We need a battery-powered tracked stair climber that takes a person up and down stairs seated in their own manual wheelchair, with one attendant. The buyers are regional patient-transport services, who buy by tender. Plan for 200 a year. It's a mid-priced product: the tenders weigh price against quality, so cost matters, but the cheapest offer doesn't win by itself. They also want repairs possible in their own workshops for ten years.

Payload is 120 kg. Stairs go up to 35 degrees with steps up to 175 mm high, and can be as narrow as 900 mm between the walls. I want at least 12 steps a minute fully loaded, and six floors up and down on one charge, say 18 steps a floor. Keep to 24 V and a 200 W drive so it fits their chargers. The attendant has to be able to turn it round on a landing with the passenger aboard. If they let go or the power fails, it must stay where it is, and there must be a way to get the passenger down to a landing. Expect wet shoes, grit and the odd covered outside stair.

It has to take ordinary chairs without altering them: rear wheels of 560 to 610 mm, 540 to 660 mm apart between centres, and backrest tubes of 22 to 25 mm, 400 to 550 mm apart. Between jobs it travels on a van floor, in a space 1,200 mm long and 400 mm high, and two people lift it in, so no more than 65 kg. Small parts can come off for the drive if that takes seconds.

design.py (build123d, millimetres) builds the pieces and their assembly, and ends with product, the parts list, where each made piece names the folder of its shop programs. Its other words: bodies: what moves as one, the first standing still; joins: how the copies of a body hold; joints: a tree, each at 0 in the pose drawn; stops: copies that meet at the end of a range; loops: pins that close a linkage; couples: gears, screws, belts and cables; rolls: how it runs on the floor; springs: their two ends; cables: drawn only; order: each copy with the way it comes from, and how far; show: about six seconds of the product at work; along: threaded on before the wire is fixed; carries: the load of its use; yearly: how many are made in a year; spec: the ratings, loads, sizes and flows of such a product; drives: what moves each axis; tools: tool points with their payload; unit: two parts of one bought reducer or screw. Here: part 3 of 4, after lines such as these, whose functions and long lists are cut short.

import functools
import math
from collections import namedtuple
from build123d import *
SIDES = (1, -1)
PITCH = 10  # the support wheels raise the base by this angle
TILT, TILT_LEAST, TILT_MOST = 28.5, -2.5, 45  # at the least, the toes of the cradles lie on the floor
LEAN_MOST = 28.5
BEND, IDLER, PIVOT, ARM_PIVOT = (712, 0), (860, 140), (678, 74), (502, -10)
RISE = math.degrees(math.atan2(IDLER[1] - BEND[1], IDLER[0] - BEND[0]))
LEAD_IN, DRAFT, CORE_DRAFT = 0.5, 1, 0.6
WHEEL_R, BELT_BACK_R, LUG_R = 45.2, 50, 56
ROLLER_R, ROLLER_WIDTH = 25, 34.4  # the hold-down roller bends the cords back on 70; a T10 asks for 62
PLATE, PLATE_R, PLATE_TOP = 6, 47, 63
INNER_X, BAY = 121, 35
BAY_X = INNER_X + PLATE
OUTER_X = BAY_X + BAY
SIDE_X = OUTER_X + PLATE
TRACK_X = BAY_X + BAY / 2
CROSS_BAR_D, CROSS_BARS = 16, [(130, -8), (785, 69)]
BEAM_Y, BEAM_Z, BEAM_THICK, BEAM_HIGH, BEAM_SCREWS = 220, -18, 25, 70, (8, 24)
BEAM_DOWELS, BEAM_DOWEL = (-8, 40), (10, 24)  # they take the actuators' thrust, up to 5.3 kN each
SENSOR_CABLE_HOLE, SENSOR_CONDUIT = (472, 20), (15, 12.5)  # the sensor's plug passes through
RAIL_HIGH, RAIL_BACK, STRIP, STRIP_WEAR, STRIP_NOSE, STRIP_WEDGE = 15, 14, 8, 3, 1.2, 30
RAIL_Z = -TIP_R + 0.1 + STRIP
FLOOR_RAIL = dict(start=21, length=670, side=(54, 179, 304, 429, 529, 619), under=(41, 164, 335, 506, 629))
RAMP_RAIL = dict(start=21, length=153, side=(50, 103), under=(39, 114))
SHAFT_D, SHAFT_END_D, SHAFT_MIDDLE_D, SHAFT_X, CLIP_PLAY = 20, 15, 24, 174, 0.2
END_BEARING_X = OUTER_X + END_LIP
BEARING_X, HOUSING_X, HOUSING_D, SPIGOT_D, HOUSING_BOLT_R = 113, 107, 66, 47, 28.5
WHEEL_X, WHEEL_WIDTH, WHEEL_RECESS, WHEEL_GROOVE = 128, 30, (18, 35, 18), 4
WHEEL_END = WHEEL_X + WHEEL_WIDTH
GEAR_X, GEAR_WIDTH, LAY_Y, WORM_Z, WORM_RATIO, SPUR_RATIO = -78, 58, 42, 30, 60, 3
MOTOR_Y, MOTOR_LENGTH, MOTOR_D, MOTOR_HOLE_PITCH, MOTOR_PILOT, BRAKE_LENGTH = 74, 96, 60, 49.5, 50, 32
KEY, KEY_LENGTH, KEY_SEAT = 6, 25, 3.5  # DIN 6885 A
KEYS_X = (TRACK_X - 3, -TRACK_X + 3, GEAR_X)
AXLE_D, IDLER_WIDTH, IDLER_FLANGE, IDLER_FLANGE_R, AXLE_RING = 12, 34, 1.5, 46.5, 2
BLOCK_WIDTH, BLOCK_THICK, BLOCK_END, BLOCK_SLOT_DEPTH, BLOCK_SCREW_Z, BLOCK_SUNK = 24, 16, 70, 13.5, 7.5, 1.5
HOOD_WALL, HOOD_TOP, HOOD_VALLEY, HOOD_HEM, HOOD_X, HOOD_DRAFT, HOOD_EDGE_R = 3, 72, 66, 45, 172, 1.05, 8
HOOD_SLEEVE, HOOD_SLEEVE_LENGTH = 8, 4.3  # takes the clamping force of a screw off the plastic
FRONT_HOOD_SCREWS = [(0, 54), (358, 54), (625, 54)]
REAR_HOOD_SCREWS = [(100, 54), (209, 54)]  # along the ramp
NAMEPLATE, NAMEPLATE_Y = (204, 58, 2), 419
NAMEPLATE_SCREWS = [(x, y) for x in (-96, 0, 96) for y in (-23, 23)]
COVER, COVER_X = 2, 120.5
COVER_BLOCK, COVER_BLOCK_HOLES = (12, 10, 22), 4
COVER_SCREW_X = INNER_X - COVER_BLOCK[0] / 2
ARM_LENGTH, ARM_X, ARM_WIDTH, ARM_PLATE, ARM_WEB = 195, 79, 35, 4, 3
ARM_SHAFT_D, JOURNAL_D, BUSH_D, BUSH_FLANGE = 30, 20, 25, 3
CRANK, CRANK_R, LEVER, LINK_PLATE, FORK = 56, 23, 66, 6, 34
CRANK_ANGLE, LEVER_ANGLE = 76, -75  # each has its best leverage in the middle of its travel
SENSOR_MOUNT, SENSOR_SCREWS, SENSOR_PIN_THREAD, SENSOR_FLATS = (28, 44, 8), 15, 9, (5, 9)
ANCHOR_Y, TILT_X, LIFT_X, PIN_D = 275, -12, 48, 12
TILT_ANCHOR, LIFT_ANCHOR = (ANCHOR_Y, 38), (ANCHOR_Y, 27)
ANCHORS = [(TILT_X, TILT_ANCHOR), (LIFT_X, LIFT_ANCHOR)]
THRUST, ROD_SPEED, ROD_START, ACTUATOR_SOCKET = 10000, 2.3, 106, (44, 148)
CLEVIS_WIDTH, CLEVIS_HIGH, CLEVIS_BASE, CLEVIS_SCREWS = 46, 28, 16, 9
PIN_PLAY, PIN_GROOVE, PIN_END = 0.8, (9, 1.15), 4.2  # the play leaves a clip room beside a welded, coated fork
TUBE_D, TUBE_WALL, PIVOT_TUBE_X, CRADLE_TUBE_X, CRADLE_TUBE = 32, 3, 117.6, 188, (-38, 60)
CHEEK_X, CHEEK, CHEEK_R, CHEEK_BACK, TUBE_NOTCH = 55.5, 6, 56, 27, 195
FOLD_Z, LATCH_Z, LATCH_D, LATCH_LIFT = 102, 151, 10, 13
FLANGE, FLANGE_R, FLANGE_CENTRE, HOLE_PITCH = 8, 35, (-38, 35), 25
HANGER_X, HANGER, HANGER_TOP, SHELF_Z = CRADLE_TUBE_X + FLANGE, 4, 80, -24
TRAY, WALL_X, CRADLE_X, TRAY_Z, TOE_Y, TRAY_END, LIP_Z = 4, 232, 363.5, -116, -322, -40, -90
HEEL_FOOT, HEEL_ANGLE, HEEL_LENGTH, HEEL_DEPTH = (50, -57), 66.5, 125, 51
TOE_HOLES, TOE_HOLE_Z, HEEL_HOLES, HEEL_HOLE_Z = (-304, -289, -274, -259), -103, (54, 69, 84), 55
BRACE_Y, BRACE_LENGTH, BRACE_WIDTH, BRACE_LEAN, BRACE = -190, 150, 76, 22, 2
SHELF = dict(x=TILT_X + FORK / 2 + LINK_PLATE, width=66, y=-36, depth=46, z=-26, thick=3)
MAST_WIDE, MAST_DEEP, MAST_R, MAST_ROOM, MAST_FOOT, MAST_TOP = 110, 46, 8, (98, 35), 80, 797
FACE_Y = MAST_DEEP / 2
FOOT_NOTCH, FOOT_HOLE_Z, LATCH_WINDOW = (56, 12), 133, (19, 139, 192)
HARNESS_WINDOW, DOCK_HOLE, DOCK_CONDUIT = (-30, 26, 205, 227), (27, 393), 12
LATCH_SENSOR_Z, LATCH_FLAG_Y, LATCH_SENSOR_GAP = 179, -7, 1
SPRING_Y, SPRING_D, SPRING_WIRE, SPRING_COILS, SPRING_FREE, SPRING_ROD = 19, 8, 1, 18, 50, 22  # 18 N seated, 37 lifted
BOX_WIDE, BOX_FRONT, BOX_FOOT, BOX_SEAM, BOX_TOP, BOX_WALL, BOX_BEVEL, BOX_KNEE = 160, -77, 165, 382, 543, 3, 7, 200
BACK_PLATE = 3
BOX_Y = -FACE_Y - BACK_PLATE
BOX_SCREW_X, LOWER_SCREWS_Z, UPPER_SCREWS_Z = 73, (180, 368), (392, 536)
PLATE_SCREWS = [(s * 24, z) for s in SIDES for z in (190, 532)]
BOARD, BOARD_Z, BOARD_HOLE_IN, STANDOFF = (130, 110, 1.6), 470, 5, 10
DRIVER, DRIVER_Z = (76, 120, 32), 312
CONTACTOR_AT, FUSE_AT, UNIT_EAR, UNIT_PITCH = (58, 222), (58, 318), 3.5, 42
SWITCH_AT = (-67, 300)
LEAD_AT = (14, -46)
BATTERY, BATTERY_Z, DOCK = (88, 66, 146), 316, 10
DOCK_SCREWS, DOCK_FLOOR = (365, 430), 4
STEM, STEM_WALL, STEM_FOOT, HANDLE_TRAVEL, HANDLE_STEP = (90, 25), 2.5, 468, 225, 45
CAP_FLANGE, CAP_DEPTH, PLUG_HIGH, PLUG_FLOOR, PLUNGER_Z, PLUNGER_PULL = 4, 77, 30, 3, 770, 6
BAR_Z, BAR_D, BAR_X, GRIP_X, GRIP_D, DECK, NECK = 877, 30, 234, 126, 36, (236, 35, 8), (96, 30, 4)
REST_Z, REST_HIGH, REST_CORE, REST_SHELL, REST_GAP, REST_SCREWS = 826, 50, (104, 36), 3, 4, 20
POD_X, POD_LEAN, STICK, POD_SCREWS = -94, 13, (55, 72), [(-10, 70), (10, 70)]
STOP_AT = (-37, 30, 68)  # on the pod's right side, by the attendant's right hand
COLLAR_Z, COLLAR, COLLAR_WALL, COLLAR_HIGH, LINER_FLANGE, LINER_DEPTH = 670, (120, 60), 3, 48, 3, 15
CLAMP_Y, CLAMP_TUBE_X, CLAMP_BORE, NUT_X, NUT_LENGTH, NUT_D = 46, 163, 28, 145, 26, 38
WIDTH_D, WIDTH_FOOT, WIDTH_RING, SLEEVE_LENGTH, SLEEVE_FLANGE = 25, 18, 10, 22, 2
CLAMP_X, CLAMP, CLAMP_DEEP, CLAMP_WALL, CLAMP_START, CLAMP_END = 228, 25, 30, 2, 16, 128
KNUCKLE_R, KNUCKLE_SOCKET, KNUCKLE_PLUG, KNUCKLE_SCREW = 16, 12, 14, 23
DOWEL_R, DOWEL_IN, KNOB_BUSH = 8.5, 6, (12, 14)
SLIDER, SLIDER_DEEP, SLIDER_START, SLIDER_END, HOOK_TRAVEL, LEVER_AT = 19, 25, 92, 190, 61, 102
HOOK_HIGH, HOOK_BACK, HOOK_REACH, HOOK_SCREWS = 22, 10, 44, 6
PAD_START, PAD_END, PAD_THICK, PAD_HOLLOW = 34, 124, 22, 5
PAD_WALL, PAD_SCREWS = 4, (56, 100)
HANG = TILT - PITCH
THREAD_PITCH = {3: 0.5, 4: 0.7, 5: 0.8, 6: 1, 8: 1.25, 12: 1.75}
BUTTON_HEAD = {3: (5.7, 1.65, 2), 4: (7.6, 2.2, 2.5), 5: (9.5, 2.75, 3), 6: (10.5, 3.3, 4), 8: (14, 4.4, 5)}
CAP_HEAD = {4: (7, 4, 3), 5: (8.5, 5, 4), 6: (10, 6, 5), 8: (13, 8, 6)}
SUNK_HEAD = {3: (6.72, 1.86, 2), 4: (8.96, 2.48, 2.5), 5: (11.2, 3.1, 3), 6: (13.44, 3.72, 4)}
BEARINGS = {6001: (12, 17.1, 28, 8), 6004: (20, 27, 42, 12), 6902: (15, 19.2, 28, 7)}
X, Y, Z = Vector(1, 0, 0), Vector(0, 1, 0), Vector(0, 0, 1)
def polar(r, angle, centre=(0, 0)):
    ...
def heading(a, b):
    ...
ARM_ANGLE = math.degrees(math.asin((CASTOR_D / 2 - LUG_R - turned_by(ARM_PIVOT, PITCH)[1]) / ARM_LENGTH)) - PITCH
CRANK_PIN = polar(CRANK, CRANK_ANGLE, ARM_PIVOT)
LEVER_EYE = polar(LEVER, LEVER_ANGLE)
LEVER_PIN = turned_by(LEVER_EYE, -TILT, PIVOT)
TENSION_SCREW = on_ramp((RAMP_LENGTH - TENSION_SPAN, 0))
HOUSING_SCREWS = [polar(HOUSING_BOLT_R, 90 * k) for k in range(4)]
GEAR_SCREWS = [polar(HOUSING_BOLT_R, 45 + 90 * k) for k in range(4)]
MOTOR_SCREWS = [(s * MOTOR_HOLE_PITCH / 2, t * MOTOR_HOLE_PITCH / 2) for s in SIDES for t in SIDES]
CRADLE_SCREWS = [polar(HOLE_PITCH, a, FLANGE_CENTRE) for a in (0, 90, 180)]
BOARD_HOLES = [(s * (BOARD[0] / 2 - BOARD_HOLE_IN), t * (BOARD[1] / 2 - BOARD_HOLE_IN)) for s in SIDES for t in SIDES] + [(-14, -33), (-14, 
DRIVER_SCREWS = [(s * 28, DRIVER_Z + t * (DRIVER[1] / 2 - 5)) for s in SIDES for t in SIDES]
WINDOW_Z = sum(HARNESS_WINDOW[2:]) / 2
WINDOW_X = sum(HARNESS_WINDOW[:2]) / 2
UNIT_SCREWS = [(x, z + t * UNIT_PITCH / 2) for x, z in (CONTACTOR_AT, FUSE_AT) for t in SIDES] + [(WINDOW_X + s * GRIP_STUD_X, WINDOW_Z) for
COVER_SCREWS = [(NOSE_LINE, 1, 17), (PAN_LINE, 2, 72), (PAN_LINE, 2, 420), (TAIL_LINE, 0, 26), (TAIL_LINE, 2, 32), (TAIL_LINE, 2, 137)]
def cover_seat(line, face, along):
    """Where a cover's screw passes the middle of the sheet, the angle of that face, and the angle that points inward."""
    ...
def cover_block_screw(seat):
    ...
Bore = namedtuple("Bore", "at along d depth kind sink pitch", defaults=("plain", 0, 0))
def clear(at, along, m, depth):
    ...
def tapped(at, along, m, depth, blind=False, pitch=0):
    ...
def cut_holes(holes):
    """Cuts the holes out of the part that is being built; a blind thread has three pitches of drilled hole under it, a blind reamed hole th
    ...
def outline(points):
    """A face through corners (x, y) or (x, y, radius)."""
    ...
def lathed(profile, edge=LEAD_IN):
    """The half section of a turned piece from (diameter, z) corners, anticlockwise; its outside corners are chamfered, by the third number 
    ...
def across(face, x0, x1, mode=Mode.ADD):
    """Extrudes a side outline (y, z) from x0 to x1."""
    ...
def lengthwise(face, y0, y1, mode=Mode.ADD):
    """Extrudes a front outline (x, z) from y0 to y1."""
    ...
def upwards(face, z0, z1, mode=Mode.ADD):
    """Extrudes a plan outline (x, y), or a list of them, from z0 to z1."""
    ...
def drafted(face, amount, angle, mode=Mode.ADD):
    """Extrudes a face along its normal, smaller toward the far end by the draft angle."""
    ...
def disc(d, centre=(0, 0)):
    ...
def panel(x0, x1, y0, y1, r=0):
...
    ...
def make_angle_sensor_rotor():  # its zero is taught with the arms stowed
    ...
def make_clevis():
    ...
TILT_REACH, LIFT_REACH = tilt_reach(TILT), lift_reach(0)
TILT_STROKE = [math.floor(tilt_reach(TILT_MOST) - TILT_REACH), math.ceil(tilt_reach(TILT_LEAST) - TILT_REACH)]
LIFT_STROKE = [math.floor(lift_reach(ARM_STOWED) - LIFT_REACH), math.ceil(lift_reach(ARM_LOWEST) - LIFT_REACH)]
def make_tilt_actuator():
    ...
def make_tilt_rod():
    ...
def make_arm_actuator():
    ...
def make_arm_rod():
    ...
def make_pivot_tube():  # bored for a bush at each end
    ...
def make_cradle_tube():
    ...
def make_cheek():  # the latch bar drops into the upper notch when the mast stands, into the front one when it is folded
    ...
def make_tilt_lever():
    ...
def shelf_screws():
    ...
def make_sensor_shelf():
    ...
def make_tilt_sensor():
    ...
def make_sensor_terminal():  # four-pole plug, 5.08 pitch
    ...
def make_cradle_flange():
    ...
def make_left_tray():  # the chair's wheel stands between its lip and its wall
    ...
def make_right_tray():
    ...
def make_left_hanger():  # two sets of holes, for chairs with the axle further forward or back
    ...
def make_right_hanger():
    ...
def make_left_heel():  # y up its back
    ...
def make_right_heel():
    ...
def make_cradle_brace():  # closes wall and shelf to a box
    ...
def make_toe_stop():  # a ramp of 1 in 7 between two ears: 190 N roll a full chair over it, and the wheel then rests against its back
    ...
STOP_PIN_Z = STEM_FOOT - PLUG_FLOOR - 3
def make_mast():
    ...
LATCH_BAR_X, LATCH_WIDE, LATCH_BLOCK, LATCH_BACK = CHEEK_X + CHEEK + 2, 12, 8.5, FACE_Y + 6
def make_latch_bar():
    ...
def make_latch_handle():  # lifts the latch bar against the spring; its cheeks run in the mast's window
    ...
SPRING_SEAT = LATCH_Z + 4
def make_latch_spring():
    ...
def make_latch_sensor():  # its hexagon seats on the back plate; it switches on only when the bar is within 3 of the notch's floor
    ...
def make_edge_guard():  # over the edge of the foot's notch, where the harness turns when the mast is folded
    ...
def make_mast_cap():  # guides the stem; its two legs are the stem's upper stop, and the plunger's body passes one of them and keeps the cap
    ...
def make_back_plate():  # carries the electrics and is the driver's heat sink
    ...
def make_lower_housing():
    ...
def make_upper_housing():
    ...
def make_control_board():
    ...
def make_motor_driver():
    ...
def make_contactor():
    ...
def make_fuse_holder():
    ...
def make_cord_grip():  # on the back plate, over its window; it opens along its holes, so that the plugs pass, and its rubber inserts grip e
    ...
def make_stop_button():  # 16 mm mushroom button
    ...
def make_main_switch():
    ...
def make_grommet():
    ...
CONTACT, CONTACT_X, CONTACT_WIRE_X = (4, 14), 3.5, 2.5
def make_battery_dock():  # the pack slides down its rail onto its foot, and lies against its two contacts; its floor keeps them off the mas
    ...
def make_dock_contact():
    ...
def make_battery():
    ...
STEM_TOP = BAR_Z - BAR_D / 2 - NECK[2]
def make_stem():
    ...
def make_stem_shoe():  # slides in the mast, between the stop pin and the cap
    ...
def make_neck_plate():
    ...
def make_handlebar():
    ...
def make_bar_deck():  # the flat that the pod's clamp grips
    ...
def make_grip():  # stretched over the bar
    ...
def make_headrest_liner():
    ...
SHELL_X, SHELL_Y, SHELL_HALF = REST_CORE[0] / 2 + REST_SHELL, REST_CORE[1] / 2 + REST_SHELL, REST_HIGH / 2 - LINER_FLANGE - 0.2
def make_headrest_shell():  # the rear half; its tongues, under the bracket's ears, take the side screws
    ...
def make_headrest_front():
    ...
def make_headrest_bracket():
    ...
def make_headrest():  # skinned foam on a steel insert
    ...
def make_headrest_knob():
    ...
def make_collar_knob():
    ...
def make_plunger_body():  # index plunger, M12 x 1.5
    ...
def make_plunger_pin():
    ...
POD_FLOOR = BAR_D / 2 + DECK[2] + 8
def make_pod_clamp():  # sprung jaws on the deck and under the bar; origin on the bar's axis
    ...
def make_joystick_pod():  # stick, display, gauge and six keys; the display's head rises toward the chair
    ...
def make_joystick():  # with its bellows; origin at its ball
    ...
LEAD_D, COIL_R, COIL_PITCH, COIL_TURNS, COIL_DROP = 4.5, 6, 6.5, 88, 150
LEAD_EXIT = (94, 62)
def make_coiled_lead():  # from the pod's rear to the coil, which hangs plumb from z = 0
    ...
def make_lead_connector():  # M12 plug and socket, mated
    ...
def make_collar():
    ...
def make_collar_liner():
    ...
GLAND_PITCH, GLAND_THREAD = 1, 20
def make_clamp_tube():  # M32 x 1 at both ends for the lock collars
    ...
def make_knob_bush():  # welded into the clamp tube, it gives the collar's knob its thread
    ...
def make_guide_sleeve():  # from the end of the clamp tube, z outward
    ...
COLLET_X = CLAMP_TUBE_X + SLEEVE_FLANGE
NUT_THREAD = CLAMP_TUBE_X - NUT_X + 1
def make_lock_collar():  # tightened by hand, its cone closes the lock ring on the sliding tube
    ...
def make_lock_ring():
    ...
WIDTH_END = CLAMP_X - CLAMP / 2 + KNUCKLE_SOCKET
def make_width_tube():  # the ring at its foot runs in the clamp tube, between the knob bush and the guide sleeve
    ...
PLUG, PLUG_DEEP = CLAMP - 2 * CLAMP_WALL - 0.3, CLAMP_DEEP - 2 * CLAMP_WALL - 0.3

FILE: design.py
def make_knuckle():
    half, deep = CLAMP / 2, CLAMP_DEEP / 2
    with BuildPart() as part:
        across(disc(2 * KNUCKLE_R).intersect(panel(-KNUCKLE_R, 0, -KNUCKLE_R, KNUCKLE_R)).faces()[0], -half, half)
        across(outline([(0, -KNUCKLE_R), (CLAMP_START, -deep), (CLAMP_START, deep), (0, KNUCKLE_R)]), -half, half)
        fillet([e for e in part.edges() if abs(e.center().X) > half - 0.1 and e.center().Y < CLAMP_START - 1], 2)
        lengthwise(centred(PLUG, PLUG_DEEP, 2), CLAMP_START, CLAMP_START + KNUCKLE_PLUG)
        cut_holes([Bore((-half, 0, 0), X, WIDTH_D + 0.2, KNUCKLE_SOCKET), clear((half, 0, 0), -X, 5, CLAMP), Bore((KNUCKLE_SOCKET - half, DOWEL_R, 0), X, 3.2, 4.5),
                   *[Bore((0, KNUCKLE_SCREW, s * PLUG_DEEP / 2), -Z * s, 5, 9) for s in SIDES]])
    return part.part


def clamp_arm_slot():
    return slot((LEVER_AT - HOOK_TRAVEL, 0), (LEVER_AT, 0), 6.4)


def clamp_arm_holes():
    return [*[clear((0, KNUCKLE_SCREW, s * CLAMP_DEEP / 2), -Z * s, 4, CLAMP_WALL) for s in SIDES], *[clear((-CLAMP / 2, y, 0), X, 3, CLAMP_WALL) for y in PAD_SCREWS]]


def make_clamp_arm():
    with BuildPart() as part:
        lengthwise(centred(CLAMP, CLAMP_DEEP, CLAMP_WALL + 1), CLAMP_START, CLAMP_END)
        lengthwise(centred(CLAMP - 2 * CLAMP_WALL, CLAMP_DEEP - 2 * CLAMP_WALL, 1), CLAMP_START, CLAMP_END, Mode.SUBTRACT)
        across(clamp_arm_slot(), 0, CLAMP, Mode.SUBTRACT)
        cut_holes(clamp_arm_holes())
    return part.part


SLIDER_SHIFT = CLAMP / 2 - CLAMP_WALL - SLIDER / 2  # the lever draws it against the slotted wall


def slider_holes():
    return [tapped((SLIDER / 2, LEVER_AT, 0), -X, 6, SLIDER), *[tapped((0, SLIDER_END, s * HOOK_SCREWS), -Y, 5, 14, blind=True) for s in SIDES]]


def make_slider():
    with BuildPart() as part:
        lengthwise(centred(SLIDER, SLIDER_DEEP, 2), SLIDER_START, SLIDER_END)
        cut_holes(slider_holes())
    return part.part


def hook_outline():  # takes backrest tubes of 22.2 to 25.4
    half, end, tip = CLAMP / 2, SLIDER_END + HOOK_HIGH, -HOOK_REACH
    return outline([(half, SLIDER_END, 1), (half, end, 3), (tip, end, 12), (tip, end - 21, 2.5), (tip + 6, end - 21, 2.5), (tip + 6, end - HOOK_BACK, 6.5), (-half, end - HOOK_BACK, 6.5), (-half, SLIDER_END, 1)])


def hook_holes():
    end = SLIDER_END + HOOK_HIGH
    return [hole for s in SIDES for hole in (Bore((0, end, s * HOOK_SCREWS), -Y, 9, 9, "flat"), clear((0, end, s * HOOK_SCREWS), -Y, 5, HOOK_HIGH))]


def make_hook():
    with BuildPart() as part:
        upwards(hook_outline(), -CLAMP_DEEP / 2, CLAMP_DEEP / 2)
        cut_holes(hook_holes())
    return part.part

def pad_outside():
    face, half = -CLAMP / 2, CLAMP_DEEP / 2
    middle, out, top = face - PAD_THICK / 2 + 1, face - PAD_THICK, half - PAD_THICK * math.tan(math.radians(DRAFT))
    with BuildPart() as part:
        upwards(outline([(face, PAD_START), (face, PAD_END), (face - 1, PAD_END), (middle, PAD_END - PAD_HOLLOW, 6), (out, PAD_END + 3, 4), (out, PAD_START - 3, 4), (middle, PAD_START + PAD_HOLLOW, 6), (face - 1, PAD_START)]), -CLAMP_DEEP, CLAMP_DEEP)
        lengthwise(outline([(face, -half), (face, half), (out - 1, top), (out - 1, -top)]), 0, 2 * PAD_END, Mode.INTERSECT)
        fillet([e for e in part.edges() if abs(e.center().Z) > top - 0.1 and e.center().X < face - 0.1], 3)
    return part.part


def make_pad():  # the backrest tube lies in the hollow at its end; cored out from behind
    back, end = Plane((-CLAMP / 2, 0, 0), x_dir=Y, z_dir=-X), PAD_HOLLOW + PAD_WALL
    with BuildPart() as room:
        drafted(back * panel(PAD_START + end, PAD_END - end, PAD_WALL - CLAMP_DEEP / 2, CLAMP_DEEP / 2 - PAD_WALL, 3), PAD_THICK - PAD_WALL, DRAFT)
        for y in PAD_SCREWS:
            drafted(back * disc(10, (y, 0)), PAD_THICK, -DRAFT, Mode.SUBTRACT)
    with BuildPart() as part:
        add(pad_outside())
        add(room.part, mode=Mode.SUBTRACT)
        for y in PAD_SCREWS:  # for threaded inserts; their screws go in through the arm's slot
            drafted(back * disc(3.9, (y, 0)), PAD_THICK - PAD_WALL, DRAFT, Mode.SUBTRACT)
    return part.part


def make_clamp_lever():  # adjustable lever with an M6 x 16 stud
    with BuildPart() as part:
        revolve(lathed([(0, -16), (6, -16), (6, 0), (20, 0), (20, 7, 2), (13, 7), (14, 22), (14, 32, 2), (0, 32)]), Axis.Z)
        loft([Plane((4, 0, 25), z_dir=X) * centred(11, 11, 3), Plane((56, 0, 40), z_dir=X) * centred(6, 8, 2.5)])
    return part.part


# ---------------------------------------------------------------- standard parts

def screw(head, d, length, key, top):
    with BuildPart() as part:
        revolve(Plane.XZ * outline([(0, -length), (d / 2 - 0.5, -length), (d / 2, 0.5 - length), *head, (0, top)]), Axis.Z)
        upwards(hexagon(key), top - 0.5 * key - 0.3, top, Mode.SUBTRACT)
    return part.part


@functools.cache
def button_screw(m, length):
    d, high, key = BUTTON_HEAD[m]
    return screw([(m / 2, 0), (d / 2, 0), (d / 2, 0.15 * high), (0.42 * d, 0.6 * high, d / 4), (0.3 * d - 0.1 * key, high)], m, length, key, high)


@functools.cache
def cap_screw(m, length):
    d, high, key = CAP_HEAD[m]
    return screw([(m / 2, 0), (d / 2, 0), (d / 2, 0.9 * high), (d / 2 - 0.1 * high, high)], m, length, key, high)


@functools.cache
def sunk_screw(m, length):
    d, high, key = SUNK_HEAD[m]
    return screw([(m / 2, -high), (d / 2, 0)], m, length, key, 0)


def hex_nut(m, flats, high, top):
    with BuildPart() as part:
        upwards(hexagon(flats), 0, high)
        if top > high:
            upwards(disc(0.92 * flats), high, top)
        cut_holes([Bore((0, 0, 0), Z, m, top)])
    return part.part


def make_dome_nut():  # DIN 1587 M12
    with BuildPart() as part:
        upwards(hexagon(18), 0, 9.6)
        revolve(Plane.XZ * outline([(0, 9.6), (8.5, 9.6), (8.5, 24, 8.5), (0, 24)]), Axis.Z)
        cut_holes([Bore((0, 0, 0), Z, 12, 14.4)])
    return part.part


def make_clinch_nut():  # M6, self-clinching
    with BuildPart() as part:
        revolve(lathed([(6, -0.9), (8.7, -0.9), (8.7, 0), (11, 0), (11, 4), (6, 4)], 0), Axis.Z)
    return part.part


def heat_insert(m, length):
    with BuildPart() as part:
        revolve(lathed([(m, -length), (m + 1, -length), (m + 1, 0), (m, 0)], 0), Axis.Z)
    return part.part


def inner_ring(number):
    bore, ring, _, width = BEARINGS[number]
    return tube(ring, bore, width, 0)


def outer_ring(number):
    _, ring, outside, width = BEARINGS[number]
    return tube(outside, ring + 0.2, width, 0.3)


def flanged_bush(length):
    """20 x 25, the flange above z = 0."""
    with BuildPart() as part:
        revolve(lathed([(JOURNAL_D, -length), (BUSH_D, -length), (BUSH_D, 0), (32, 0), (32, BUSH_FLANGE), (JOURNAL_D, BUSH_FLANGE)]), Axis.Z)
    return part.part


def circlip(groove, outside, thick):
    """DIN 471."""
    with BuildPart() as part:
        upwards(disc(outside), 0, thick)
        upwards(disc(groove), 0, thick, Mode.SUBTRACT)
        upwards(panel(0, outside, -1, 1), 0, thick, Mode.SUBTRACT)
    return part.part


def e_clip(groove, outside, thick):
    """DIN 6799, open toward +x."""
    with BuildPart() as part:
        upwards(disc(outside), 0, thick)
        upwards(disc(groove), 0, thick, Mode.SUBTRACT)
        upwards(panel(0, outside, -0.42 * groove, 0.42 * groove), 0, thick, Mode.SUBTRACT)
    return part.part


def clevis_pin(grip):
    """12 mm, head above z = 0, grooved for a DIN 6799 9 clip."""
    groove, wide = PIN_GROOVE
    wall, end = -grip - PIN_PLAY, -grip - PIN_END
    with BuildPart() as part:
        revolve(lathed([(0, end), (PIN_D, end), (PIN_D, wall - wide, 0), (groove, wall - wide), (groove, wall), (PIN_D, wall, 0), (PIN_D, 0), (16, 0), (16, 3), (0, 3)]), Axis.Z)
    return part.part


def make_key():
    with BuildPart() as part:
        lengthwise(slot((0, (KEY - KEY_LENGTH) / 2), (0, (KEY_LENGTH - KEY) / 2), KEY), SHAFT_D / 2 - KEY_SEAT, SHAFT_D / 2 - KEY_SEAT + KEY)
    return part.part


# ---------------------------------------------------------------- places

def aim(frame, point, z_dir, x_dir=None):
    return frame * Plane(point, x_dir=x_dir, z_dir=z_dir).location


def outward(frame, side, x, point, x_dir=Y):
    """On one side, x from the middle, at a point (y, z), with z pointing outward."""
    return aim(frame, (side * x, *point), X * side, x_dir)


def inward(frame, side, x, point):
    return aim(frame, (side * x, *point), -X * side, Y)


def way(angle):
    return Vector(0, *polar(1, angle))


def spot(frame, *point):
    return [round(v, 3) for v in (frame * Pos(*point)).position]


def toward(frame, direction):
    return [round(v, 6) for v in (frame * Pos(direction)).position - frame.position]


BASE = Pos(0, 0, LUG_R) * Rot(PITCH, 0, 0)
RAMP = BASE * Pos(0, *BEND) * Rot(RISE, 0, 0)
ARMS = BASE * Pos(0, *ARM_PIVOT) * Rot(ARM_ANGLE, 0, 0)
MAST = BASE * Pos(0, *PIVOT) * Rot(-TILT, 0, 0)
HEEL = MAST * Pos(0, *HEEL_FOOT) * Rot(HEEL_ANGLE, 0, 0)
TILT_LINE = BASE * Pos(TILT_X, *TILT_ANCHOR) * Rot(heading(TILT_ANCHOR, LEVER_PIN), 0, 0)
LIFT_LINE = BASE * Pos(LIFT_X, *LIFT_ANCHOR) * Rot(heading(LIFT_ANCHOR, CRANK_PIN), 0, 0)
MOTOR = aim(BASE, (GEAR_X, MOTOR_Y, WORM_Z), Y, X)
DOWN = way(270 - PITCH)
SHAFT = aim(BASE, (0, 0, 0), X, DOWN.cross(X))
POD = MAST * Pos(POD_X, 0, BAR_Z) * Rot(-POD_LEAN, 0, 0)
REST = MAST * Pos(0, 0, REST_Z)
CLAMPS = [aim(MAST, (s * CLAMP_X, CLAMP_Y, COLLAR_Z), (X * s).cross(way(HANG - 90)), X * s) for s in SIDES]
TENSIONERS = [aim(BASE, (s * SIDE_X, *TENSION_SCREW), X * s, way(RISE).cross(X * s)) for s in SIDES]
SENSOR = aim(BASE, (-SIDE_X, *ARM_PIVOT), -X, -Y)
HOOD_SEATS = [outward(frame, s, SIDE_X, p) for s in SIDES for frame, points in ((BASE, FRONT_HOOD_SCREWS), (RAMP, REAR_HOOD_SCREWS)) for p in points]
IDLERS = [(s, centre) for s in SIDES for centre in (BEND, IDLER)]
RAILS = [(FLOOR_RAIL, BASE), (RAMP_RAIL, RAMP)]
BEARING_AT = (BAY_X + AXLE_RING, OUTER_X - AXLE_RING - BEARINGS[6001][3])
# Clevis pins: the middle of the clevis in x, the way the pin's head looks, and the point (y, z)
PINS = [(TILT_X, -1, TILT_ANCHOR), (LIFT_X, 1, LIFT_ANCHOR), (TILT_X, -1, LEVER_PIN), (LIFT_X, 1, CRANK_PIN)]
TERMINAL = (shelf_screws()[1][0] + 12, SHELF["y"] + 3, SHELF["z"] - 15)
LEVER_TURNS = (0, 140)
FOLD_X = CHEEK_X + CHEEK
BRACE_FOOT = (WALL_X - BRACE / 2 * math.cos(math.radians(BRACE_LEAN)), SHELF_Z - HANGER - BRACE_WIDTH * math.cos(math.radians(BRACE_LEAN)) - BRACE / 2 * math.sin(math.radians(BRACE_LEAN)))
LEAD_TOP = Vector(spot(POD, -14, LEAD_EXIT[0] + 18, LEAD_EXIT[1])) - Z * COIL_DROP
LEAD_FOOT = LEAD_TOP - Z * COIL_PITCH * COIL_TURNS
CONNECTOR = Vector(spot(MAST, 88, 58, 374))


def on_plate(x, z, off=0):
    """On the back plate's front, z pointing forward and y up."""
    return aim(MAST, (x, BOX_Y - off, z), -Y, X)


def cover_block_place(side, seat):
    point, angle, inside = cover_seat(*seat)
    return aim(BASE, (side * COVER_SCREW_X, *polar(COVER / 2 + COVER_BLOCK[1] / 2, inside, point)), -way(angle), X)


def cover_screw_place(side, seat):
    point, _, inside = cover_seat(*seat)
    return aim(BASE, (side * COVER_SCREW_X, *polar(-COVER / 2, inside, point)), -way(inside), X)


def brace_place(side):
    up = Vector(-side * math.sin(math.radians(BRACE_LEAN)), 0, math.cos(math.radians(BRACE_LEAN)))
    return aim(MAST, (side * BRACE_FOOT[0], BRACE_Y, BRACE_FOOT[1]), up.cross(Y), up)


if __name__ == "__main__":
    inner_plate, cross_bar, housing = make_inner_plate(), make_cross_bar(), make_bearing_housing()
    floor_rail, ramp_rail, floor_strip, ramp_strip = make_floor_rail(), make_ramp_rail(), make_floor_strip(), make_ramp_strip()
    track, drive_wheel, shaft_ring, key, idler_wheel = make_track(), make_drive_wheel(), make_shaft_ring(), make_key(), make_idler_wheel()
    bearing_spacer, axle_ring, bend_axle, tensioner, roller = make_bearing_spacer(), make_axle_ring(), make_bend_axle(), make_tensioner(), make_hold_down_roller()
    rings = {number: (inner_ring(number), outer_ring(number)) for number in BEARINGS}
    wheel_ring, end_clip, pin_clip = make_wheel_ring(), circlip(14.3, 18.8, 1), e_clip(9, 18.5, 1.1)
    cover_block, dome_nut, plate_nut, wheel_nut = make_cover_block(), make_dome_nut(), hex_nut(3, 5.5, 2.4, 2.4), hex_nut(8, 13, 6.8, 9.2)
    arm_plate, arm_web, crank, support_wheel, wheel_sleeve = make_arm_plate(), make_arm_web(), make_crank(), make_support_wheel(), make_wheel_sleeve()
    clevis, link_pin, arm_bush, pivot_bush = make_clevis(), clevis_pin(CLEVIS_WIDTH), flanged_bush(PLATE), flanged_bush(20)
    cheek, tilt_lever, cradle_flange, brace, toe_stop = make_cheek(), make_tilt_lever(), make_cradle_flange(), make_cradle_brace(), make_toe_stop()
    standoff, insert_m4, insert_m8 = tube(4.2, 3, STANDOFF, 0), heat_insert(4, 6), heat_insert(8, 6)
    grip, collar_liner, guide_sleeve, lock_collar, lock_ring = make_grip(), make_collar_liner(), make_guide_sleeve(), make_lock_collar(), make_lock_ring()
    width_tube, knuckle, clamp_arm, slider, hook, pad, clamp_lever = make_width_tube(), make_knuckle(), make_clamp_arm(), make_slider(), make_hook(), make_pad(), make_clamp_lever()
    hood_sleeve, dock_contact, insert_m3 = tube(HOOD_SLEEVE, 6.2, HOOD_SLEEVE_LENGTH, 0), make_dock_contact(), heat_insert(3, 6)
    unit_stud, unit_nut, dowel = tube(4, 0, 12, 0.4), hex_nut(4, 7, 3.2, 5), tube(3, 0, 10, 0.3)
    beam_dowel = tube(BEAM_DOWEL[0], 0, BEAM_DOWEL[1], 1)
    box_screws = [(s * BOX_SCREW_X, z) for z in LOWER_SCREWS_Z + UPPER_SCREWS_Z for s in SIDES]

    assembly = Compound(children=[
        *[BASE * Pos(s * (INNER_X + PLATE / 2) - PLATE / 2, 0, 0) * inner_plate for s in SIDES],  # Inner plate
        BASE * Pos(OUTER_X, 0, 0) * make_left_outer_plate(),  # Left outer plate-1
        BASE * Pos(-OUTER_X, 0, 0) * make_right_outer_plate(),  # Right outer plate-1
        BASE * make_cross_beam(),  # Cross beam-1
        *[inward(BASE, s, BAY_X, p) * beam_dowel for s in SIDES for p in beam_dowels()],  # Beam dowel
        *[outward(BASE, 1, -INNER_X, p) * cross_bar for p in CROSS_BARS],  # Cross bar
        *[outward(BASE, s, BAY_X, p) * button_screw(8, 20) for s in SIDES for p in beam_screws() + CROSS_BARS],  # Frame screw
        *[inward(BASE, s, INNER_X, p) * button_screw(6, 16) for s in SIDES for p in rail_screws()],  # Rail screw
        *[BASE * Pos(s * TRACK_X, FLOOR_RAIL["start"], RAIL_Z) * floor_rail for s in SIDES],  # Floor rail
        *[RAMP * Pos(s * TRACK_X, RAMP_RAIL["start"], RAIL_Z) * ramp_rail for s in SIDES],  # Ramp rail
        *[BASE * Pos(s * TRACK_X, FLOOR_RAIL["start"], RAIL_Z - STRIP) * floor_strip for s in SIDES],  # Floor strip
        *[RAMP * Pos(s * TRACK_X, RAMP_RAIL["start"], RAIL_Z - STRIP) * ramp_strip for s in SIDES],  # Ramp strip
        *[aim(frame, (s * TRACK_X, rail["start"] + y, RAIL_Z - STRIP + STRIP_WEAR), -Z) * sunk_screw(4, 16) for s in SIDES for rail, frame in RAILS for y in rail["under"]],  # Strip screw
        *[outward(BASE, s, HOUSING_X, (0, 0)) * housing for s in SIDES],  # Bearing housing
        *[outward(BASE, s, BAY_X, p) * button_screw(5, 16) for s in SIDES for p in HOUSING_SCREWS],  # Housing screw
        *[outward(BASE, s, BEARING_X, (0, 0)) * rings[6004][1] for s in SIDES],  # Shaft bearing
        *[outward(BASE, s, BEARING_X, (0, 0)) * rings[6004][0] for s in SIDES],  # Shaft bearing ring
        *[outward(BASE, s, END_BEARING_X, (0, 0)) * rings[6902][1] for s in SIDES],  # End bearing
        *[outward(BASE, s, END_BEARING_X, (0, 0)) * rings[6902][0] for s in SIDES],  # End bearing ring
        SHAFT * make_drive_shaft(),  # Drive shaft-1
        *[SHAFT * Pos(0, 0, x) * key for x in KEYS_X],  # Key
        *[outward(BASE, s, BEARING_X + BEARINGS[6004][3], (0, 0)) * shaft_ring for s in SIDES],  # Shaft ring
        *[outward(BASE, s, WHEEL_X, (0, 0), DOWN) * drive_wheel for s in SIDES],  # Drive wheel
        *[outward(BASE, s, WHEEL_END, (0, 0)) * wheel_ring for s in SIDES],  # Wheel ring
        *[outward(BASE, s, END_BEARING_X + BEARINGS[6902][3] + CLIP_PLAY, (0, 0)) * end_clip for s in SIDES],  # End circlip
        BASE * Pos(GEAR_X, 0, 0) * make_gear_case(),  # Gear case-1
        BASE * Pos(GEAR_X, 0, 0) * make_output_gear(),  # Output gear-1
        BASE * Pos(GEAR_X, LAY_Y, 0) * make_worm_wheel(),  # Worm wheel-1
        MOTOR * make_worm(),  # Worm-1
        MOTOR * make_motor_stator(),  # Motor stator-1
        MOTOR * make_motor_rotor(),  # Motor rotor-1
        MOTOR * Pos(0, 0, MOTOR_LENGTH) * make_motor_brake(),  # Motor brake-1
        *[MOTOR * Pos(*p, 5) * cap_screw(4, 12) for p in MOTOR_SCREWS],  # Motor screw
        *[outward(BASE, -1, BAY_X, p) * button_screw(5, 30) for p in GEAR_SCREWS],  # Gear case screw
        *[BASE * Pos(s * TRACK_X, 0, 0) * track for s in SIDES],  # Track
        *[outward(BASE, s, TRACK_X - IDLER_WIDTH / 2, p) * idler_wheel for s, p in IDLERS],  # Idler wheel
        *[outward(BASE, s, x, p) * rings[6001][1] for s, p in IDLERS for x in BEARING_AT],  # Idler bearing
        *[outward(BASE, s, x, p) * rings[6001][0] for s, p in IDLERS for x in BEARING_AT],  # Idler bearing ring
        *[outward(BASE, s, BEARING_AT[0] + BEARINGS[6001][3], p) * bearing_spacer for s, p in IDLERS],  # Bearing spacer
        *[outward(BASE, s, x, p) * axle_ring for s, p in IDLERS for x in (BAY_X, OUTER_X - AXLE_RING)],  # Axle ring
        *[outward(BASE, s, INNER_X, BEND) * bend_axle for s in SIDES],  # Bend axle
        *[outward(BASE, s, SIDE_X, BEND) * dome_nut for s in SIDES],  # Dome nut
        aim(BASE, (0, *IDLER), X, way(RISE).cross(X)) * make_idler_axle(),  # Idler axle-1
        *[place * tensioner for place in TENSIONERS],  # Tensioner
        *[place * Pos(0, 0, BLOCK_THICK - BLOCK_SUNK) * sunk_screw(6, 20) for place in TENSIONERS],  # Tensioner screw
        *[aim(place, (0, BLOCK_END, BLOCK_SCREW_Z), Y) * cap_screw(6, 25) for place in TENSIONERS],  # Tension screw
        *[outward(BASE, s, TRACK_X - ROLLER_WIDTH / 2, PIVOT) * roller for s in SIDES],  # Hold-down roller
        aim(BASE, (0, *PIVOT), X) * make_pivot_shaft(),  # Pivot shaft-1
        *[cover_block_place(s, seat) * cover_block for s in SIDES for seat in COVER_SCREWS],  # Cover block
        *[inward(BASE, s, INNER_X - COVER_BLOCK[0], cover_block_screw(seat)) * button_screw(4, 16) for s in SIDES for seat in COVER_SCREWS],  # Block screw
        BASE * make_skid_pan(),  # Skid pan-1
        BASE * make_nose_cover(),  # Nose cover-1
        BASE * make_tail_cover(),  # Tail cover-1
        *[cover_screw_place(s, seat) * button_screw(4, 10) for seat in COVER_SCREWS for s in SIDES],  # Cover screw
        BASE * make_front_hood(),  # Front hood-1
        RAMP * make_rear_hood(),  # Rear hood-1
        *[place * hood_sleeve for place in HOOD_SEATS],  # Hood sleeve
        *[place * Pos(0, 0, HOOD_SLEEVE_LENGTH) * button_screw(6, 10) for place in HOOD_SEATS],  # Hood screw
        BASE * Pos(0, NAMEPLATE_Y, HOOD_VALLEY) * make_nameplate(),  # Nameplate-1
        *[BASE * Pos(x, NAMEPLATE_Y + y, HOOD_VALLEY + NAMEPLATE[2]) * button_screw(3, 8) for x, y in NAMEPLATE_SCREWS],  # Nameplate screw
        *[aim(BASE, (x, NAMEPLATE_Y + y, HOOD_VALLEY - HOOD_WALL), -Z) * plate_nut for x, y in NAMEPLATE_SCREWS],  # Nameplate nut
        *[inward(BASE, s, INNER_X, ARM_PIVOT) * arm_bush for s in SIDES],  # Arm bush
        aim(BASE, (0, *ARM_PIVOT), -X) * make_arm_shaft(),  # Arm shaft-1
        *[ARMS * Pos(s * x - ARM_PLATE / 2, 0, 0) * arm_plate for s in SIDES for x in (ARM_X + ARM_PLATE / 2, ARM_X + ARM_WIDTH - ARM_PLATE / 2)],  # Arm plate
        *[ARMS * Pos(s * (ARM_X + ARM_WIDTH / 2), 0, 0) * arm_web for s in SIDES],  # Arm web
        *[BASE * Pos(LIFT_X + s * (FORK + LINK_PLATE) / 2 - LINK_PLATE / 2, *ARM_PIVOT) * Rot(CRANK_ANGLE, 0, 0) * crank for s in SIDES],  # Crank
        *[outward(ARMS, s, ARM_X + ARM_WIDTH / 2, (ARM_LENGTH, 0)) * support_wheel for s in SIDES],  # Support wheel
        *[outward(ARMS, s, ARM_X + ARM_PLATE, (ARM_LENGTH, 0)) * wheel_sleeve for s in SIDES],  # Wheel sleeve
        *[outward(ARMS, s, ARM_X + ARM_WIDTH, (ARM_LENGTH, 0)) * button_screw(8, 45) for s in SIDES],  # Wheel bolt
        *[inward(ARMS, s, ARM_X, (ARM_LENGTH, 0)) * wheel_nut for s in SIDES],  # Wheel nut
        outward(BASE, -1, ARM_SHAFT_END, ARM_PIVOT) * make_sensor_pin(),  # Sensor pin-1
        outward(BASE, -1, INNER_X - 1, SENSOR_CABLE_HOLE) * tube(*SENSOR_CONDUIT, SIDE_X - INNER_X + 2),  # Sensor conduit-1
        SENSOR * make_sensor_mount(),  # Sensor mount-1
        SENSOR * Pos(0, 0, SENSOR_MOUNT[2]) * make_angle_sensor(),  # Angle sensor-1
        outward(BASE, -1, SENSOR_X + 0.5, ARM_PIVOT) * make_angle_sensor_rotor(),  # Angle sensor rotor-1
        *[SENSOR * Pos(0, t * SENSOR_SCREWS, SENSOR_MOUNT[2] + 4) * button_screw(4, 16) for t in SIDES],  # Angle sensor screw
        *[BASE * Pos(x, *anchor) * clevis for x, anchor in ANCHORS],  # Clevis
        *[aim(BASE, (x + s * CLEVIS_SCREWS, BEAM_Y, z), -Y) * cap_screw(8, 40) for x, (_, z) in ANCHORS for s in SIDES],  # Clevis screw
        TILT_LINE * Rot(0, 180, 0) * make_tilt_actuator(),  # Tilt actuator-1
        TILT_LINE * make_tilt_rod(),  # Tilt rod-1
        LIFT_LINE * make_arm_actuator(),  # Arm actuator-1
        LIFT_LINE * make_arm_rod(),  # Arm rod-1
        *[aim(BASE, (x + s * CLEVIS_WIDTH / 2, *p), X * s) * link_pin for x, s, p in PINS],  # Clevis pin
        *[aim(BASE, (x - s * (CLEVIS_WIDTH / 2 + PIN_PLAY + 0.02), *p), -X * s, Z) * pin_clip for x, s, p in PINS],  # Pin clip
        aim(MAST, (0, 0, 0), X) * make_pivot_tube(),  # Pivot tube-1
        *[outward(MAST, s, PIVOT_TUBE_X, (0, 0)) * pivot_bush for s in SIDES],  # Pivot bush
        *[MAST * Pos(s * (CHEEK_X + CHEEK / 2) - CHEEK / 2, 0, 0) * cheek for s in SIDES],  # Cheek
        *[MAST * Pos(TILT_X + s * (FORK + LINK_PLATE) / 2 - LINK_PLATE / 2, 0, 0) * Rot(heading((0, 0), LEVER_EYE), 0, 0) * tilt_lever for s in SIDES],  # Tilt lever
        MAST * make_sensor_shelf(),  # Sensor shelf-1
        MAST * make_tilt_sensor(),  # Tilt sensor-1
        MAST * Pos(TERMINAL) * make_sensor_terminal(),  # Sensor terminal-1
        *[MAST * Pos(*p, SHELF["z"] + SHELF["thick"]) * button_screw(4, 10) for p in shelf_screws()],  # Tilt sensor screw
        outward(MAST, 1, -CRADLE_TUBE_X, CRADLE_TUBE) * make_cradle_tube(),  # Cradle tube-1
        *[MAST * Pos(s * (CRADLE_TUBE_X + FLANGE / 2) - FLANGE / 2, 0, 0) * cradle_flange for s in SIDES],  # Cradle flange
        MAST * make_left_hanger(),  # Left hanger-1
        MAST * make_right_hanger(),  # Right hanger-1
        MAST * make_left_tray(),  # Left tray-1
        MAST * make_right_tray(),  # Right tray-1
        HEEL * make_left_heel(),  # Left heel-1
        HEEL * make_right_heel(),  # Right heel-1
        *[brace_place(s) * brace for s in SIDES],  # Cradle brace
        *[outward(MAST, s, HANGER_X + HANGER, p) * button_screw(8, 12) for s in SIDES for p in CRADLE_SCREWS],  # Cradle screw
        *[MAST * Pos(s * (WALL_X + CRADLE_X) / 2, TOE_HOLES[1], TOE_HOLE_Z) * toe_stop for s in SIDES],  # Toe stop
        *[place(MAST, s, x, (TOE_HOLES[1], TOE_HOLE_Z)) * cap_screw(5, 12) for s in SIDES for place, x in ((outward, CRADLE_X), (inward, WALL_X))],  # Toe screw
        MAST * make_mast(),  # Mast-1
        outward(MAST, -1, FOLD_X, (0, FOLD_Z)) * clevis_pin(2 * FOLD_X),  # Fold pin-1
        outward(MAST, 1, FOLD_X + PIN_PLAY + 0.02, (0, FOLD_Z), -Z) * pin_clip,  # Fold clip-1
        aim(MAST, (0, 0, LATCH_Z), X, -Y) * make_latch_bar(),  # Latch bar-1
        MAST * make_latch_handle(),  # Latch handle-1
        aim(MAST, (0, 0, LATCH_Z - LATCH_BLOCK), -Z) * cap_screw(4, 12),  # Latch screw-1
        aim(MAST, (0, LATCH_FLAG_Y, LATCH_SENSOR_Z), -Y) * insert_m4,  # Flag insert-1
        aim(MAST, (0, LATCH_FLAG_Y, LATCH_SENSOR_Z), -Y) * button_screw(4, 8),  # Flag screw-1
        on_plate(0, LATCH_SENSOR_Z) * make_latch_sensor(),  # Latch sensor-1
        MAST * Pos(0, 0, MAST_FOOT + FOOT_NOTCH[1]) * make_edge_guard(),  # Edge guard-1
        MAST * Pos(0, SPRING_Y, SPRING_SEAT) * make_latch_spring(),  # Latch spring-1
        aim(MAST, (0, -22.5, STOP_PIN_Z), Y) * tube(6, 3.6, 45),  # Stop pin-1
        MAST * Pos(0, 0, MAST_TOP) * make_mast_cap(),  # Mast cap-1
        MAST * make_back_plate(),  # Back plate-1
        *[on_plate(*p) * button_screw(5, 8) for p in PLATE_SCREWS],  # Back plate screw
        *[on_plate(x, BOARD_Z + z, -BACK_PLATE) * standoff for x, z in BOARD_HOLES],  # Standoff
        on_plate(0, BOARD_Z, STANDOFF - BACK_PLATE) * make_control_board(),  # Control board-1
        *[on_plate(x, BOARD_Z + z, STANDOFF - BACK_PLATE + BOARD[2]) * button_screw(3, 8) for x, z in BOARD_HOLES],  # Board screw
        on_plate(0, DRIVER_Z) * make_motor_driver(),  # Motor driver-1
        on_plate(*CONTACTOR_AT) * make_contactor(),  # Contactor-1
        on_plate(*FUSE_AT) * make_fuse_holder(),  # Fuse holder-1

        *[on_plate(*p, -BACK_PLATE) * unit_stud for p in DRIVER_SCREWS + UNIT_SCREWS],  # Unit stud
        *[on_plate(*p, UNIT_EAR) * unit_nut for p in DRIVER_SCREWS + UNIT_SCREWS],  # Unit nut
        on_plate(WINDOW_X, WINDOW_Z) * make_cord_grip(),  # Cord grip-1
        MAST * make_lower_housing(),  # Lower housing-1
        MAST * make_upper_housing(),  # Upper housing-1
        *[aim(MAST, (x, BOX_Y, z), Y) * insert_m4 for x, z in box_screws],  # Housing insert
        *[aim(MAST, (x, -FACE_Y, z), Y) * cap_screw(4, 10) for x, z in box_screws],  # Box screw
        aim(MAST, (SWITCH_AT[0], -FACE_Y, SWITCH_AT[1]), Y, Z) * make_main_switch(),  # Main switch-1
        MAST * Pos(0, BOX_Y, BOX_TOP) * Rot(DRAFT, 0, 0) * Pos(LEAD_AT[0], LEAD_AT[1] - BOX_Y, 0) * make_grommet(),  # Grommet-1
        on_plate(*DOCK_HOLE, BOX_Y - FACE_Y) * tube(DOCK_CONDUIT, 9.6, FACE_Y - BOX_Y + 1),  # Dock conduit-1
        MAST * Pos(0, FACE_Y, BATTERY_Z) * make_battery_dock(),  # Battery dock-1
        *[MAST * Pos(DOCK_HOLE[0] + s * CONTACT_X, FACE_Y, DOCK_HOLE[1]) * dock_contact for s in SIDES],  # Dock contact
        *[aim(MAST, (0, FACE_Y + 7, z), Y) * button_screw(5, 12) for z in DOCK_SCREWS],  # Dock screw
        MAST * Pos(0, FACE_Y, BATTERY_Z) * make_battery(),  # Battery-1
        aim(MAST, (0, FACE_Y, PLUNGER_Z), Y) * make_plunger_body(),  # Plunger body-1
        aim(MAST, (0, FACE_Y, PLUNGER_Z), Y) * make_plunger_pin(),  # Plunger pin-1
        MAST * make_stem(),  # Stem-1
        MAST * Pos(0, 0, STEM_FOOT) * make_stem_shoe(),  # Stem shoe-1
        MAST * Pos(0, 0, STEM_TOP) * make_neck_plate(),  # Neck plate-1
        outward(MAST, 1, -BAR_X, (0, BAR_Z)) * make_handlebar(),  # Handlebar-1
        MAST * Pos(0, 0, BAR_Z + BAR_D / 2) * make_bar_deck(),  # Bar deck-1
        *[outward(MAST, s, GRIP_X, (0, BAR_Z)) * grip for s in SIDES],  # Grip
        POD * make_pod_clamp(),  # Pod clamp-1
        *[aim(POD, (*p, POD_FLOOR - 8), -Z) * cap_screw(4, 16) for p in POD_SCREWS],  # Pod screw
        POD * make_joystick_pod(),  # Joystick pod-1
        aim(POD, STOP_AT, -X) * make_stop_button(),  # Stop button-1
        POD * Pos(0, *STICK) * make_joystick(),  # Joystick-1
        Pos(LEAD_TOP) * make_coiled_lead(),  # Coiled lead-1
        Pos(CONNECTOR) * make_lead_connector(),  # Lead connector-1
        REST * make_headrest_liner(),  # Headrest liner-1
        REST * make_headrest_shell(),  # Headrest shell-1
        REST * make_headrest_front(),  # Headrest front-1
        REST * make_headrest_bracket(),  # Headrest bracket-1
        *[outward(REST, s, REST_CORE[0] / 2, (0, 0)) * insert_m8 for s in SIDES],  # Liner insert
        *[outward(REST, s, SHELL_X + REST_SHELL, (0, 0)) * button_screw(8, 12) for s in SIDES],  # Shell screw
        REST * make_headrest(),  # Headrest-1
        *[aim(REST, (s * REST_SCREWS, -REST_CORE[1] / 2, 0), Y) * button_screw(5, 16) for s in SIDES],  # Headrest screw
        aim(REST, (0, REST_CORE[1] / 2, 0), -Y) * make_clinch_nut(),  # Knob nut-1
        aim(REST, (0, STEM[1] / 2, 0), Y) * make_headrest_knob(),  # Headrest knob-1
        MAST * Pos(0, 0, COLLAR_Z) * make_collar(),  # Collar-1
        *[aim(MAST, (0, 0, COLLAR_Z + t * COLLAR_HIGH / 2), Z * t, X) * collar_liner for t in SIDES],  # Collar liner
        aim(MAST, (0, CLAMP_Y, COLLAR_Z), X, -Z) * make_clamp_tube(),  # Clamp tube-1
        aim(MAST, (0, CLAMP_Y + TUBE_D / 2 + 2, COLLAR_Z), -Y) * make_knob_bush(),  # Knob bush-1
        aim(MAST, (0, FACE_Y, COLLAR_Z), Y) * make_collar_knob(),  # Collar knob-1
        *[outward(MAST, s, CLAMP_TUBE_X, (CLAMP_Y, COLLAR_Z)) * guide_sleeve for s in SIDES],  # Guide sleeve
        *[outward(MAST, s, COLLET_X, (CLAMP_Y, COLLAR_Z)) * lock_ring for s in SIDES],  # Lock ring
        *[outward(MAST, s, NUT_X, (CLAMP_Y, COLLAR_Z)) * lock_collar for s in SIDES],  # Lock collar
        *[aim(place, (WIDTH_FOOT - CLAMP_X, 0, 0), X, Y) * width_tube for place in CLAMPS],  # Width tube
        *[aim(place, (WIDTH_END - CLAMP_X - DOWEL_IN, DOWEL_R, 0), X) * dowel for place in CLAMPS],  # Knuckle dowel
        *[place * knuckle for place in CLAMPS],  # Knuckle
        *[aim(place, (CLAMP / 2, 0, 0), X) * button_screw(5, 25) for place in CLAMPS],  # Knuckle screw
        *[place * clamp_arm for place in CLAMPS],  # Clamp arm
        *[aim(place, (0, KNUCKLE_SCREW, t * PLUG_DEEP / 2), Z * t) * insert_m4 for place in CLAMPS for t in SIDES],  # Knuckle insert
        *[aim(place, (0, KNUCKLE_SCREW, t * CLAMP_DEEP / 2), Z * t) * button_screw(4, 8) for place in CLAMPS for t in SIDES],  # Arm screw
        *[place * pad for place in CLAMPS],  # Pad
        *[aim(place, (-CLAMP / 2, y, 0), X) * insert_m3 for place in CLAMPS for y in PAD_SCREWS],  # Pad insert
        *[aim(place, (CLAMP_WALL - CLAMP / 2, y, 0), X) * button_screw(3, 8) for place in CLAMPS for y in PAD_SCREWS],  # Pad screw
        *[place * Pos(SLIDER_SHIFT, 0, 0) * slider for place in CLAMPS],  # Slider
        *[place * Pos(SLIDER_SHIFT, 0, 0) * hook for place in CLAMPS],  # Hook
        *[aim(place, (SLIDER_SHIFT, SLIDER_END + HOOK_HIGH - 9, t * HOOK_SCREWS), Y) * cap_screw(5, 25) for place in CLAMPS for t in SIDES],  # Hook screw
        *[aim(place, (CLAMP / 2, LEVER_AT, 0), X, way(turn)) * clamp_lever for turn, place in zip(LEVER_TURNS, CLAMPS)],  # Clamp lever
    ])


# ---------------------------------------------------------------- the product

def copies(name, *numbers):
    return [f"{name}-{k}" for k in numbers or (1,)]


def first(name, count):
    return copies(name, *range(1, count + 1))


def share(name, each, k):
    """The k-th lot (from 1) of so many copies."""
    return copies(name, *range(each * (k - 1) + 1, each * k + 1))


def one(*names):
    return [f"{name}-1" for name in names]


def pair(*names):
    return [f"{name}-{k}" for name in names for k in (1, 2)]


def nth(k, *names):
    return [f"{name}-{k}" for name in names]


def put(what, direction=None, travel=0, frame=BASE, **more):
    step = {"put": [what] if isinstance(what, str) else what, **more}
    return {**step, "from": toward(frame, direction), "travel": travel} if direction else step


def group(name, *steps):
    return {"group": name, "steps": list(steps)}


def made(material, finish, **more):
    return {"material": material, "finish": finish, **more}


def bought(name, finish, material, grams, **more):
    return {"bought": name, "finish": finish, "material": material, "grams": grams, **more}


def thread(male, d, start, end, pitch=0):
    return {"male": male, "d": d, "pitch": pitch or THREAD_PITCH[d], "from": list(start), "to": list(end)}


def hinge(name, on, moves, frame, point, axis=X, **more):
    return {"name": name, "type": "hinge", "on": on, "moves": moves, "at": spot(frame, *point), "axis": toward(frame, axis), **more}


def slide(name, on, moves, frame, point, axis, limits, **more):
    return {**hinge(name, on, moves, frame, point, axis, range=limits, **more), "type": "slide"}


def cable(d, finish, *legs):
    """Legs: a body, its frame, and corners in that frame; each corner is rounded as far as its neighbours allow. A leg with no body hangs free."""
    bodies, corners = zip(*[(body, Vector(spot(frame, *p))) for body, frame, *run in legs for p in run])
    runs = [b - a for a, b in zip(corners, corners[1:])]
    room = [run.length * (0.96 if k in (0, len(runs) - 1) else 0.48) for k, run in enumerate(runs)]
    stations = [(bodies[0], corners[0], runs[0])]
    for k in range(1, len(runs)):
        reach = min(room[k - 1], room[k], 60)
        stations += [(bodies[k], corners[k] + run.normalized() * side * reach, run) for side, run in ((-1, runs[k - 1]), (1, runs[k]))]
    stations.append((bodies[-1], corners[-1], runs[-1]))
    return {"d": d, "finish": finish, "through": [[body, [round(v, 2) for v in p], [round(v, 4) for v in run.normalized()]] for body, p, run in stations if body]}


AL, AL_SHEET, AL_PROFILE, STEEL, STRONG_STEEL, SHEET_STEEL = "aluminium 6061-T6", "aluminium 5052-H32", "aluminium 6063-T6", "mild steel S235", "structural steel S355", "steel DC01"
RED, BRIGHT_RED, WHITE, BLACK, BLACK_PLASTIC, ZINC, ANODISED = "#b41a24 paint", "#d8242c paint", "white paint", "black paint", "#232427 plastic", "zinc steel", "black anodised"
BRUSHLESS = "brushless motor 24 V 200 W, 0.64 N m at 3000 rpm, wound for 0.036 N m/A, 6000 rpm at most, frame 60, with Hall sensors, thermistor and 24 V spring brake of 1.3 N m"
REDUCER = f"worm and spur reducer {WORM_RATIO * SPUR_RATIO}:1, 75 N m, 120 N m peak, 55% running and 40% from rest (self-locking at rest), sealed, hollow shaft 20, second input with a hexagon socket"
STOP_BUTTON = "emergency stop button 16 mm, head 30, normally closed, 3 A"
TILT_DRIVE, LIFT_DRIVE = (f"linear actuator 24 V 5 A {THRUST} N {ROD_SPEED} mm/s, stroke {high - low}, {reach + low:.0f} closed, self-locking, limit switches, Hall feedback"
                          for reach, (low, high) in ((TILT_REACH, TILT_STROKE), (LIFT_REACH, LIFT_STROKE)))
BATTERY_DOCK = "slide-on battery dock 24 V 30 A with two sprung contacts"
CONTROL = "wheelchair joystick 24 V with display, an M16 port for a stop button and a coiled lead of 8 cores"
PLUNGER = "index plunger M12x1.5, pin 6, with spring"
ANGLE = "Hall angle sensor 5 V, 360 degrees, hollow shaft 6 with flats 5, with plug"
INCLINE = f"inclination sensor 24 V with an analogue output of 0.5 to 4.5 V, a PNP output that opens at {LEAN_MOST} degrees, and plug-in terminal"
GLAND = [thread(True, TUBE_D, (0, 0, s * CLAMP_TUBE_X), (0, 0, s * (CLAMP_TUBE_X - GLAND_THREAD)), GLAND_PITCH) for s in SIDES]

MADE = {
    "Inner plate": made(AL, RED), "Left outer plate": made(AL, RED), "Right outer plate": made(AL, RED),
    "Cross beam": made(AL, "aluminium"), "Cross bar": made(STEEL, ZINC),
    "Floor rail": made(AL, "aluminium"), "Ramp rail": made(AL, "aluminium"), "Floor strip": made("HDPE", "black plastic"), "Ramp strip": made("HDPE", "black plastic"),
    "Bearing housing": made(AL, "aluminium"), "Drive shaft": made("steel C45", ZINC), "Shaft ring": made("stainless steel 303", "stainless steel"), "Drive wheel": made(AL, "aluminium"), "Wheel ring": made("stainless steel 303", "stainless steel"),
    "Idler wheel": made("acetal (POM)", "grey plastic"), "Bearing spacer": made(AL, "aluminium"), "Axle ring": made("stainless steel 303", "stainless steel"),
    "Bend axle": made("stainless steel 303", "stainless steel"), "Idler axle": made("alloy steel 42CrMo4", ZINC), "Tensioner": made(AL, "aluminium"),
    "Hold-down roller": made("acetal (POM)", "black plastic"), "Pivot shaft": made("steel C45", ZINC),
    "Cover block": made(AL, "aluminium"), "Nose cover": made(SHEET_STEEL, WHITE), "Tail cover": made(SHEET_STEEL, WHITE),
    "Front hood": made("ABS", "white plastic"), "Rear hood": made("ABS", "white plastic"), "Nameplate": made(AL_SHEET, BLACK),
    "Arm shaft": made(STRONG_STEEL, RED), "Arm plate": made(STEEL, RED), "Arm web": made(STEEL, RED), "Crank": made(STRONG_STEEL, RED),
    "Wheel sleeve": made("stainless steel 303", "stainless steel"), "Sensor mount": made(AL, RED), "Clevis": made(AL, "aluminium"),
    "Sensor pin": made("stainless steel 303", "stainless steel", threads=[thread(True, 6, (0, 0, SENSOR_PIN_RELIEF[0]), (0, 0, -SENSOR_PIN_THREAD))]),
    "Pivot tube": made(STRONG_STEEL, WHITE), "Cheek": made(STRONG_STEEL, WHITE), "Tilt lever": made(STRONG_STEEL, WHITE), "Sensor shelf": made(STEEL, WHITE),
    "Cradle tube": made(STRONG_STEEL, WHITE), "Cradle flange": made(STEEL, WHITE), "Cradle brace": made(STEEL, WHITE), "Toe stop": made(AL_PROFILE, WHITE),
    **{f"{side} {name}": made(STRONG_STEEL, WHITE) for side in ("Left", "Right") for name in ("hanger", "tray", "heel")},
    "Mast": made(AL_PROFILE, "#e9eaee paint"), "Latch bar": made("alloy steel 42CrMo4", ZINC), "Latch handle": made("PA12", "#c01c22 plastic"),
    "Latch spring": made("stainless steel 304", "stainless steel"), "Mast cap": made("PA12", BLACK_PLASTIC), "Back plate": made(AL_SHEET, WHITE),
    "Control board": made("FR4", "green"), "Lower housing": made("PC-ABS V0", "#2c2e33 plastic"), "Upper housing": made("PC-ABS V0", "#2c2e33 plastic"),
    "Stem": made(AL_PROFILE, BLACK), "Stem shoe": made("PA12", BLACK_PLASTIC), "Neck plate": made(AL, BLACK), "Handlebar": made(AL, BLACK), "Bar deck": made(AL, BLACK),
    "Headrest liner": made("PA12", BLACK_PLASTIC), "Headrest shell": made(AL_SHEET, WHITE),
    "Collar": made(STEEL, WHITE), "Knob bush": made(STEEL, WHITE), "Collar liner": made("PA12", BLACK_PLASTIC), "Clamp tube": made(STEEL, WHITE, threads=GLAND),
    "Guide sleeve": made("acetal (POM)", BLACK_PLASTIC), "Width tube": made(AL, ANODISED),
    "Lock collar": made("acetal (POM)", BLACK_PLASTIC, threads=[thread(False, TUBE_D, (0, 0, 0), (0, 0, NUT_THREAD), GLAND_PITCH)]),
    "Knuckle": made("PA12", "#e02a30 plastic"), "Clamp arm": made(AL_PROFILE, BRIGHT_RED), "Slider": made(AL, ANODISED), "Hook": made(AL, BRIGHT_RED), "Pad": made("TPE", BLACK_PLASTIC),
    "Skid pan": made(SHEET_STEEL, WHITE), "Lock ring": made("acetal (POM)", BLACK_PLASTIC, flexible=True), "Headrest front": made(AL_SHEET, WHITE), "Headrest bracket": made(AL_SHEET, WHITE),
}
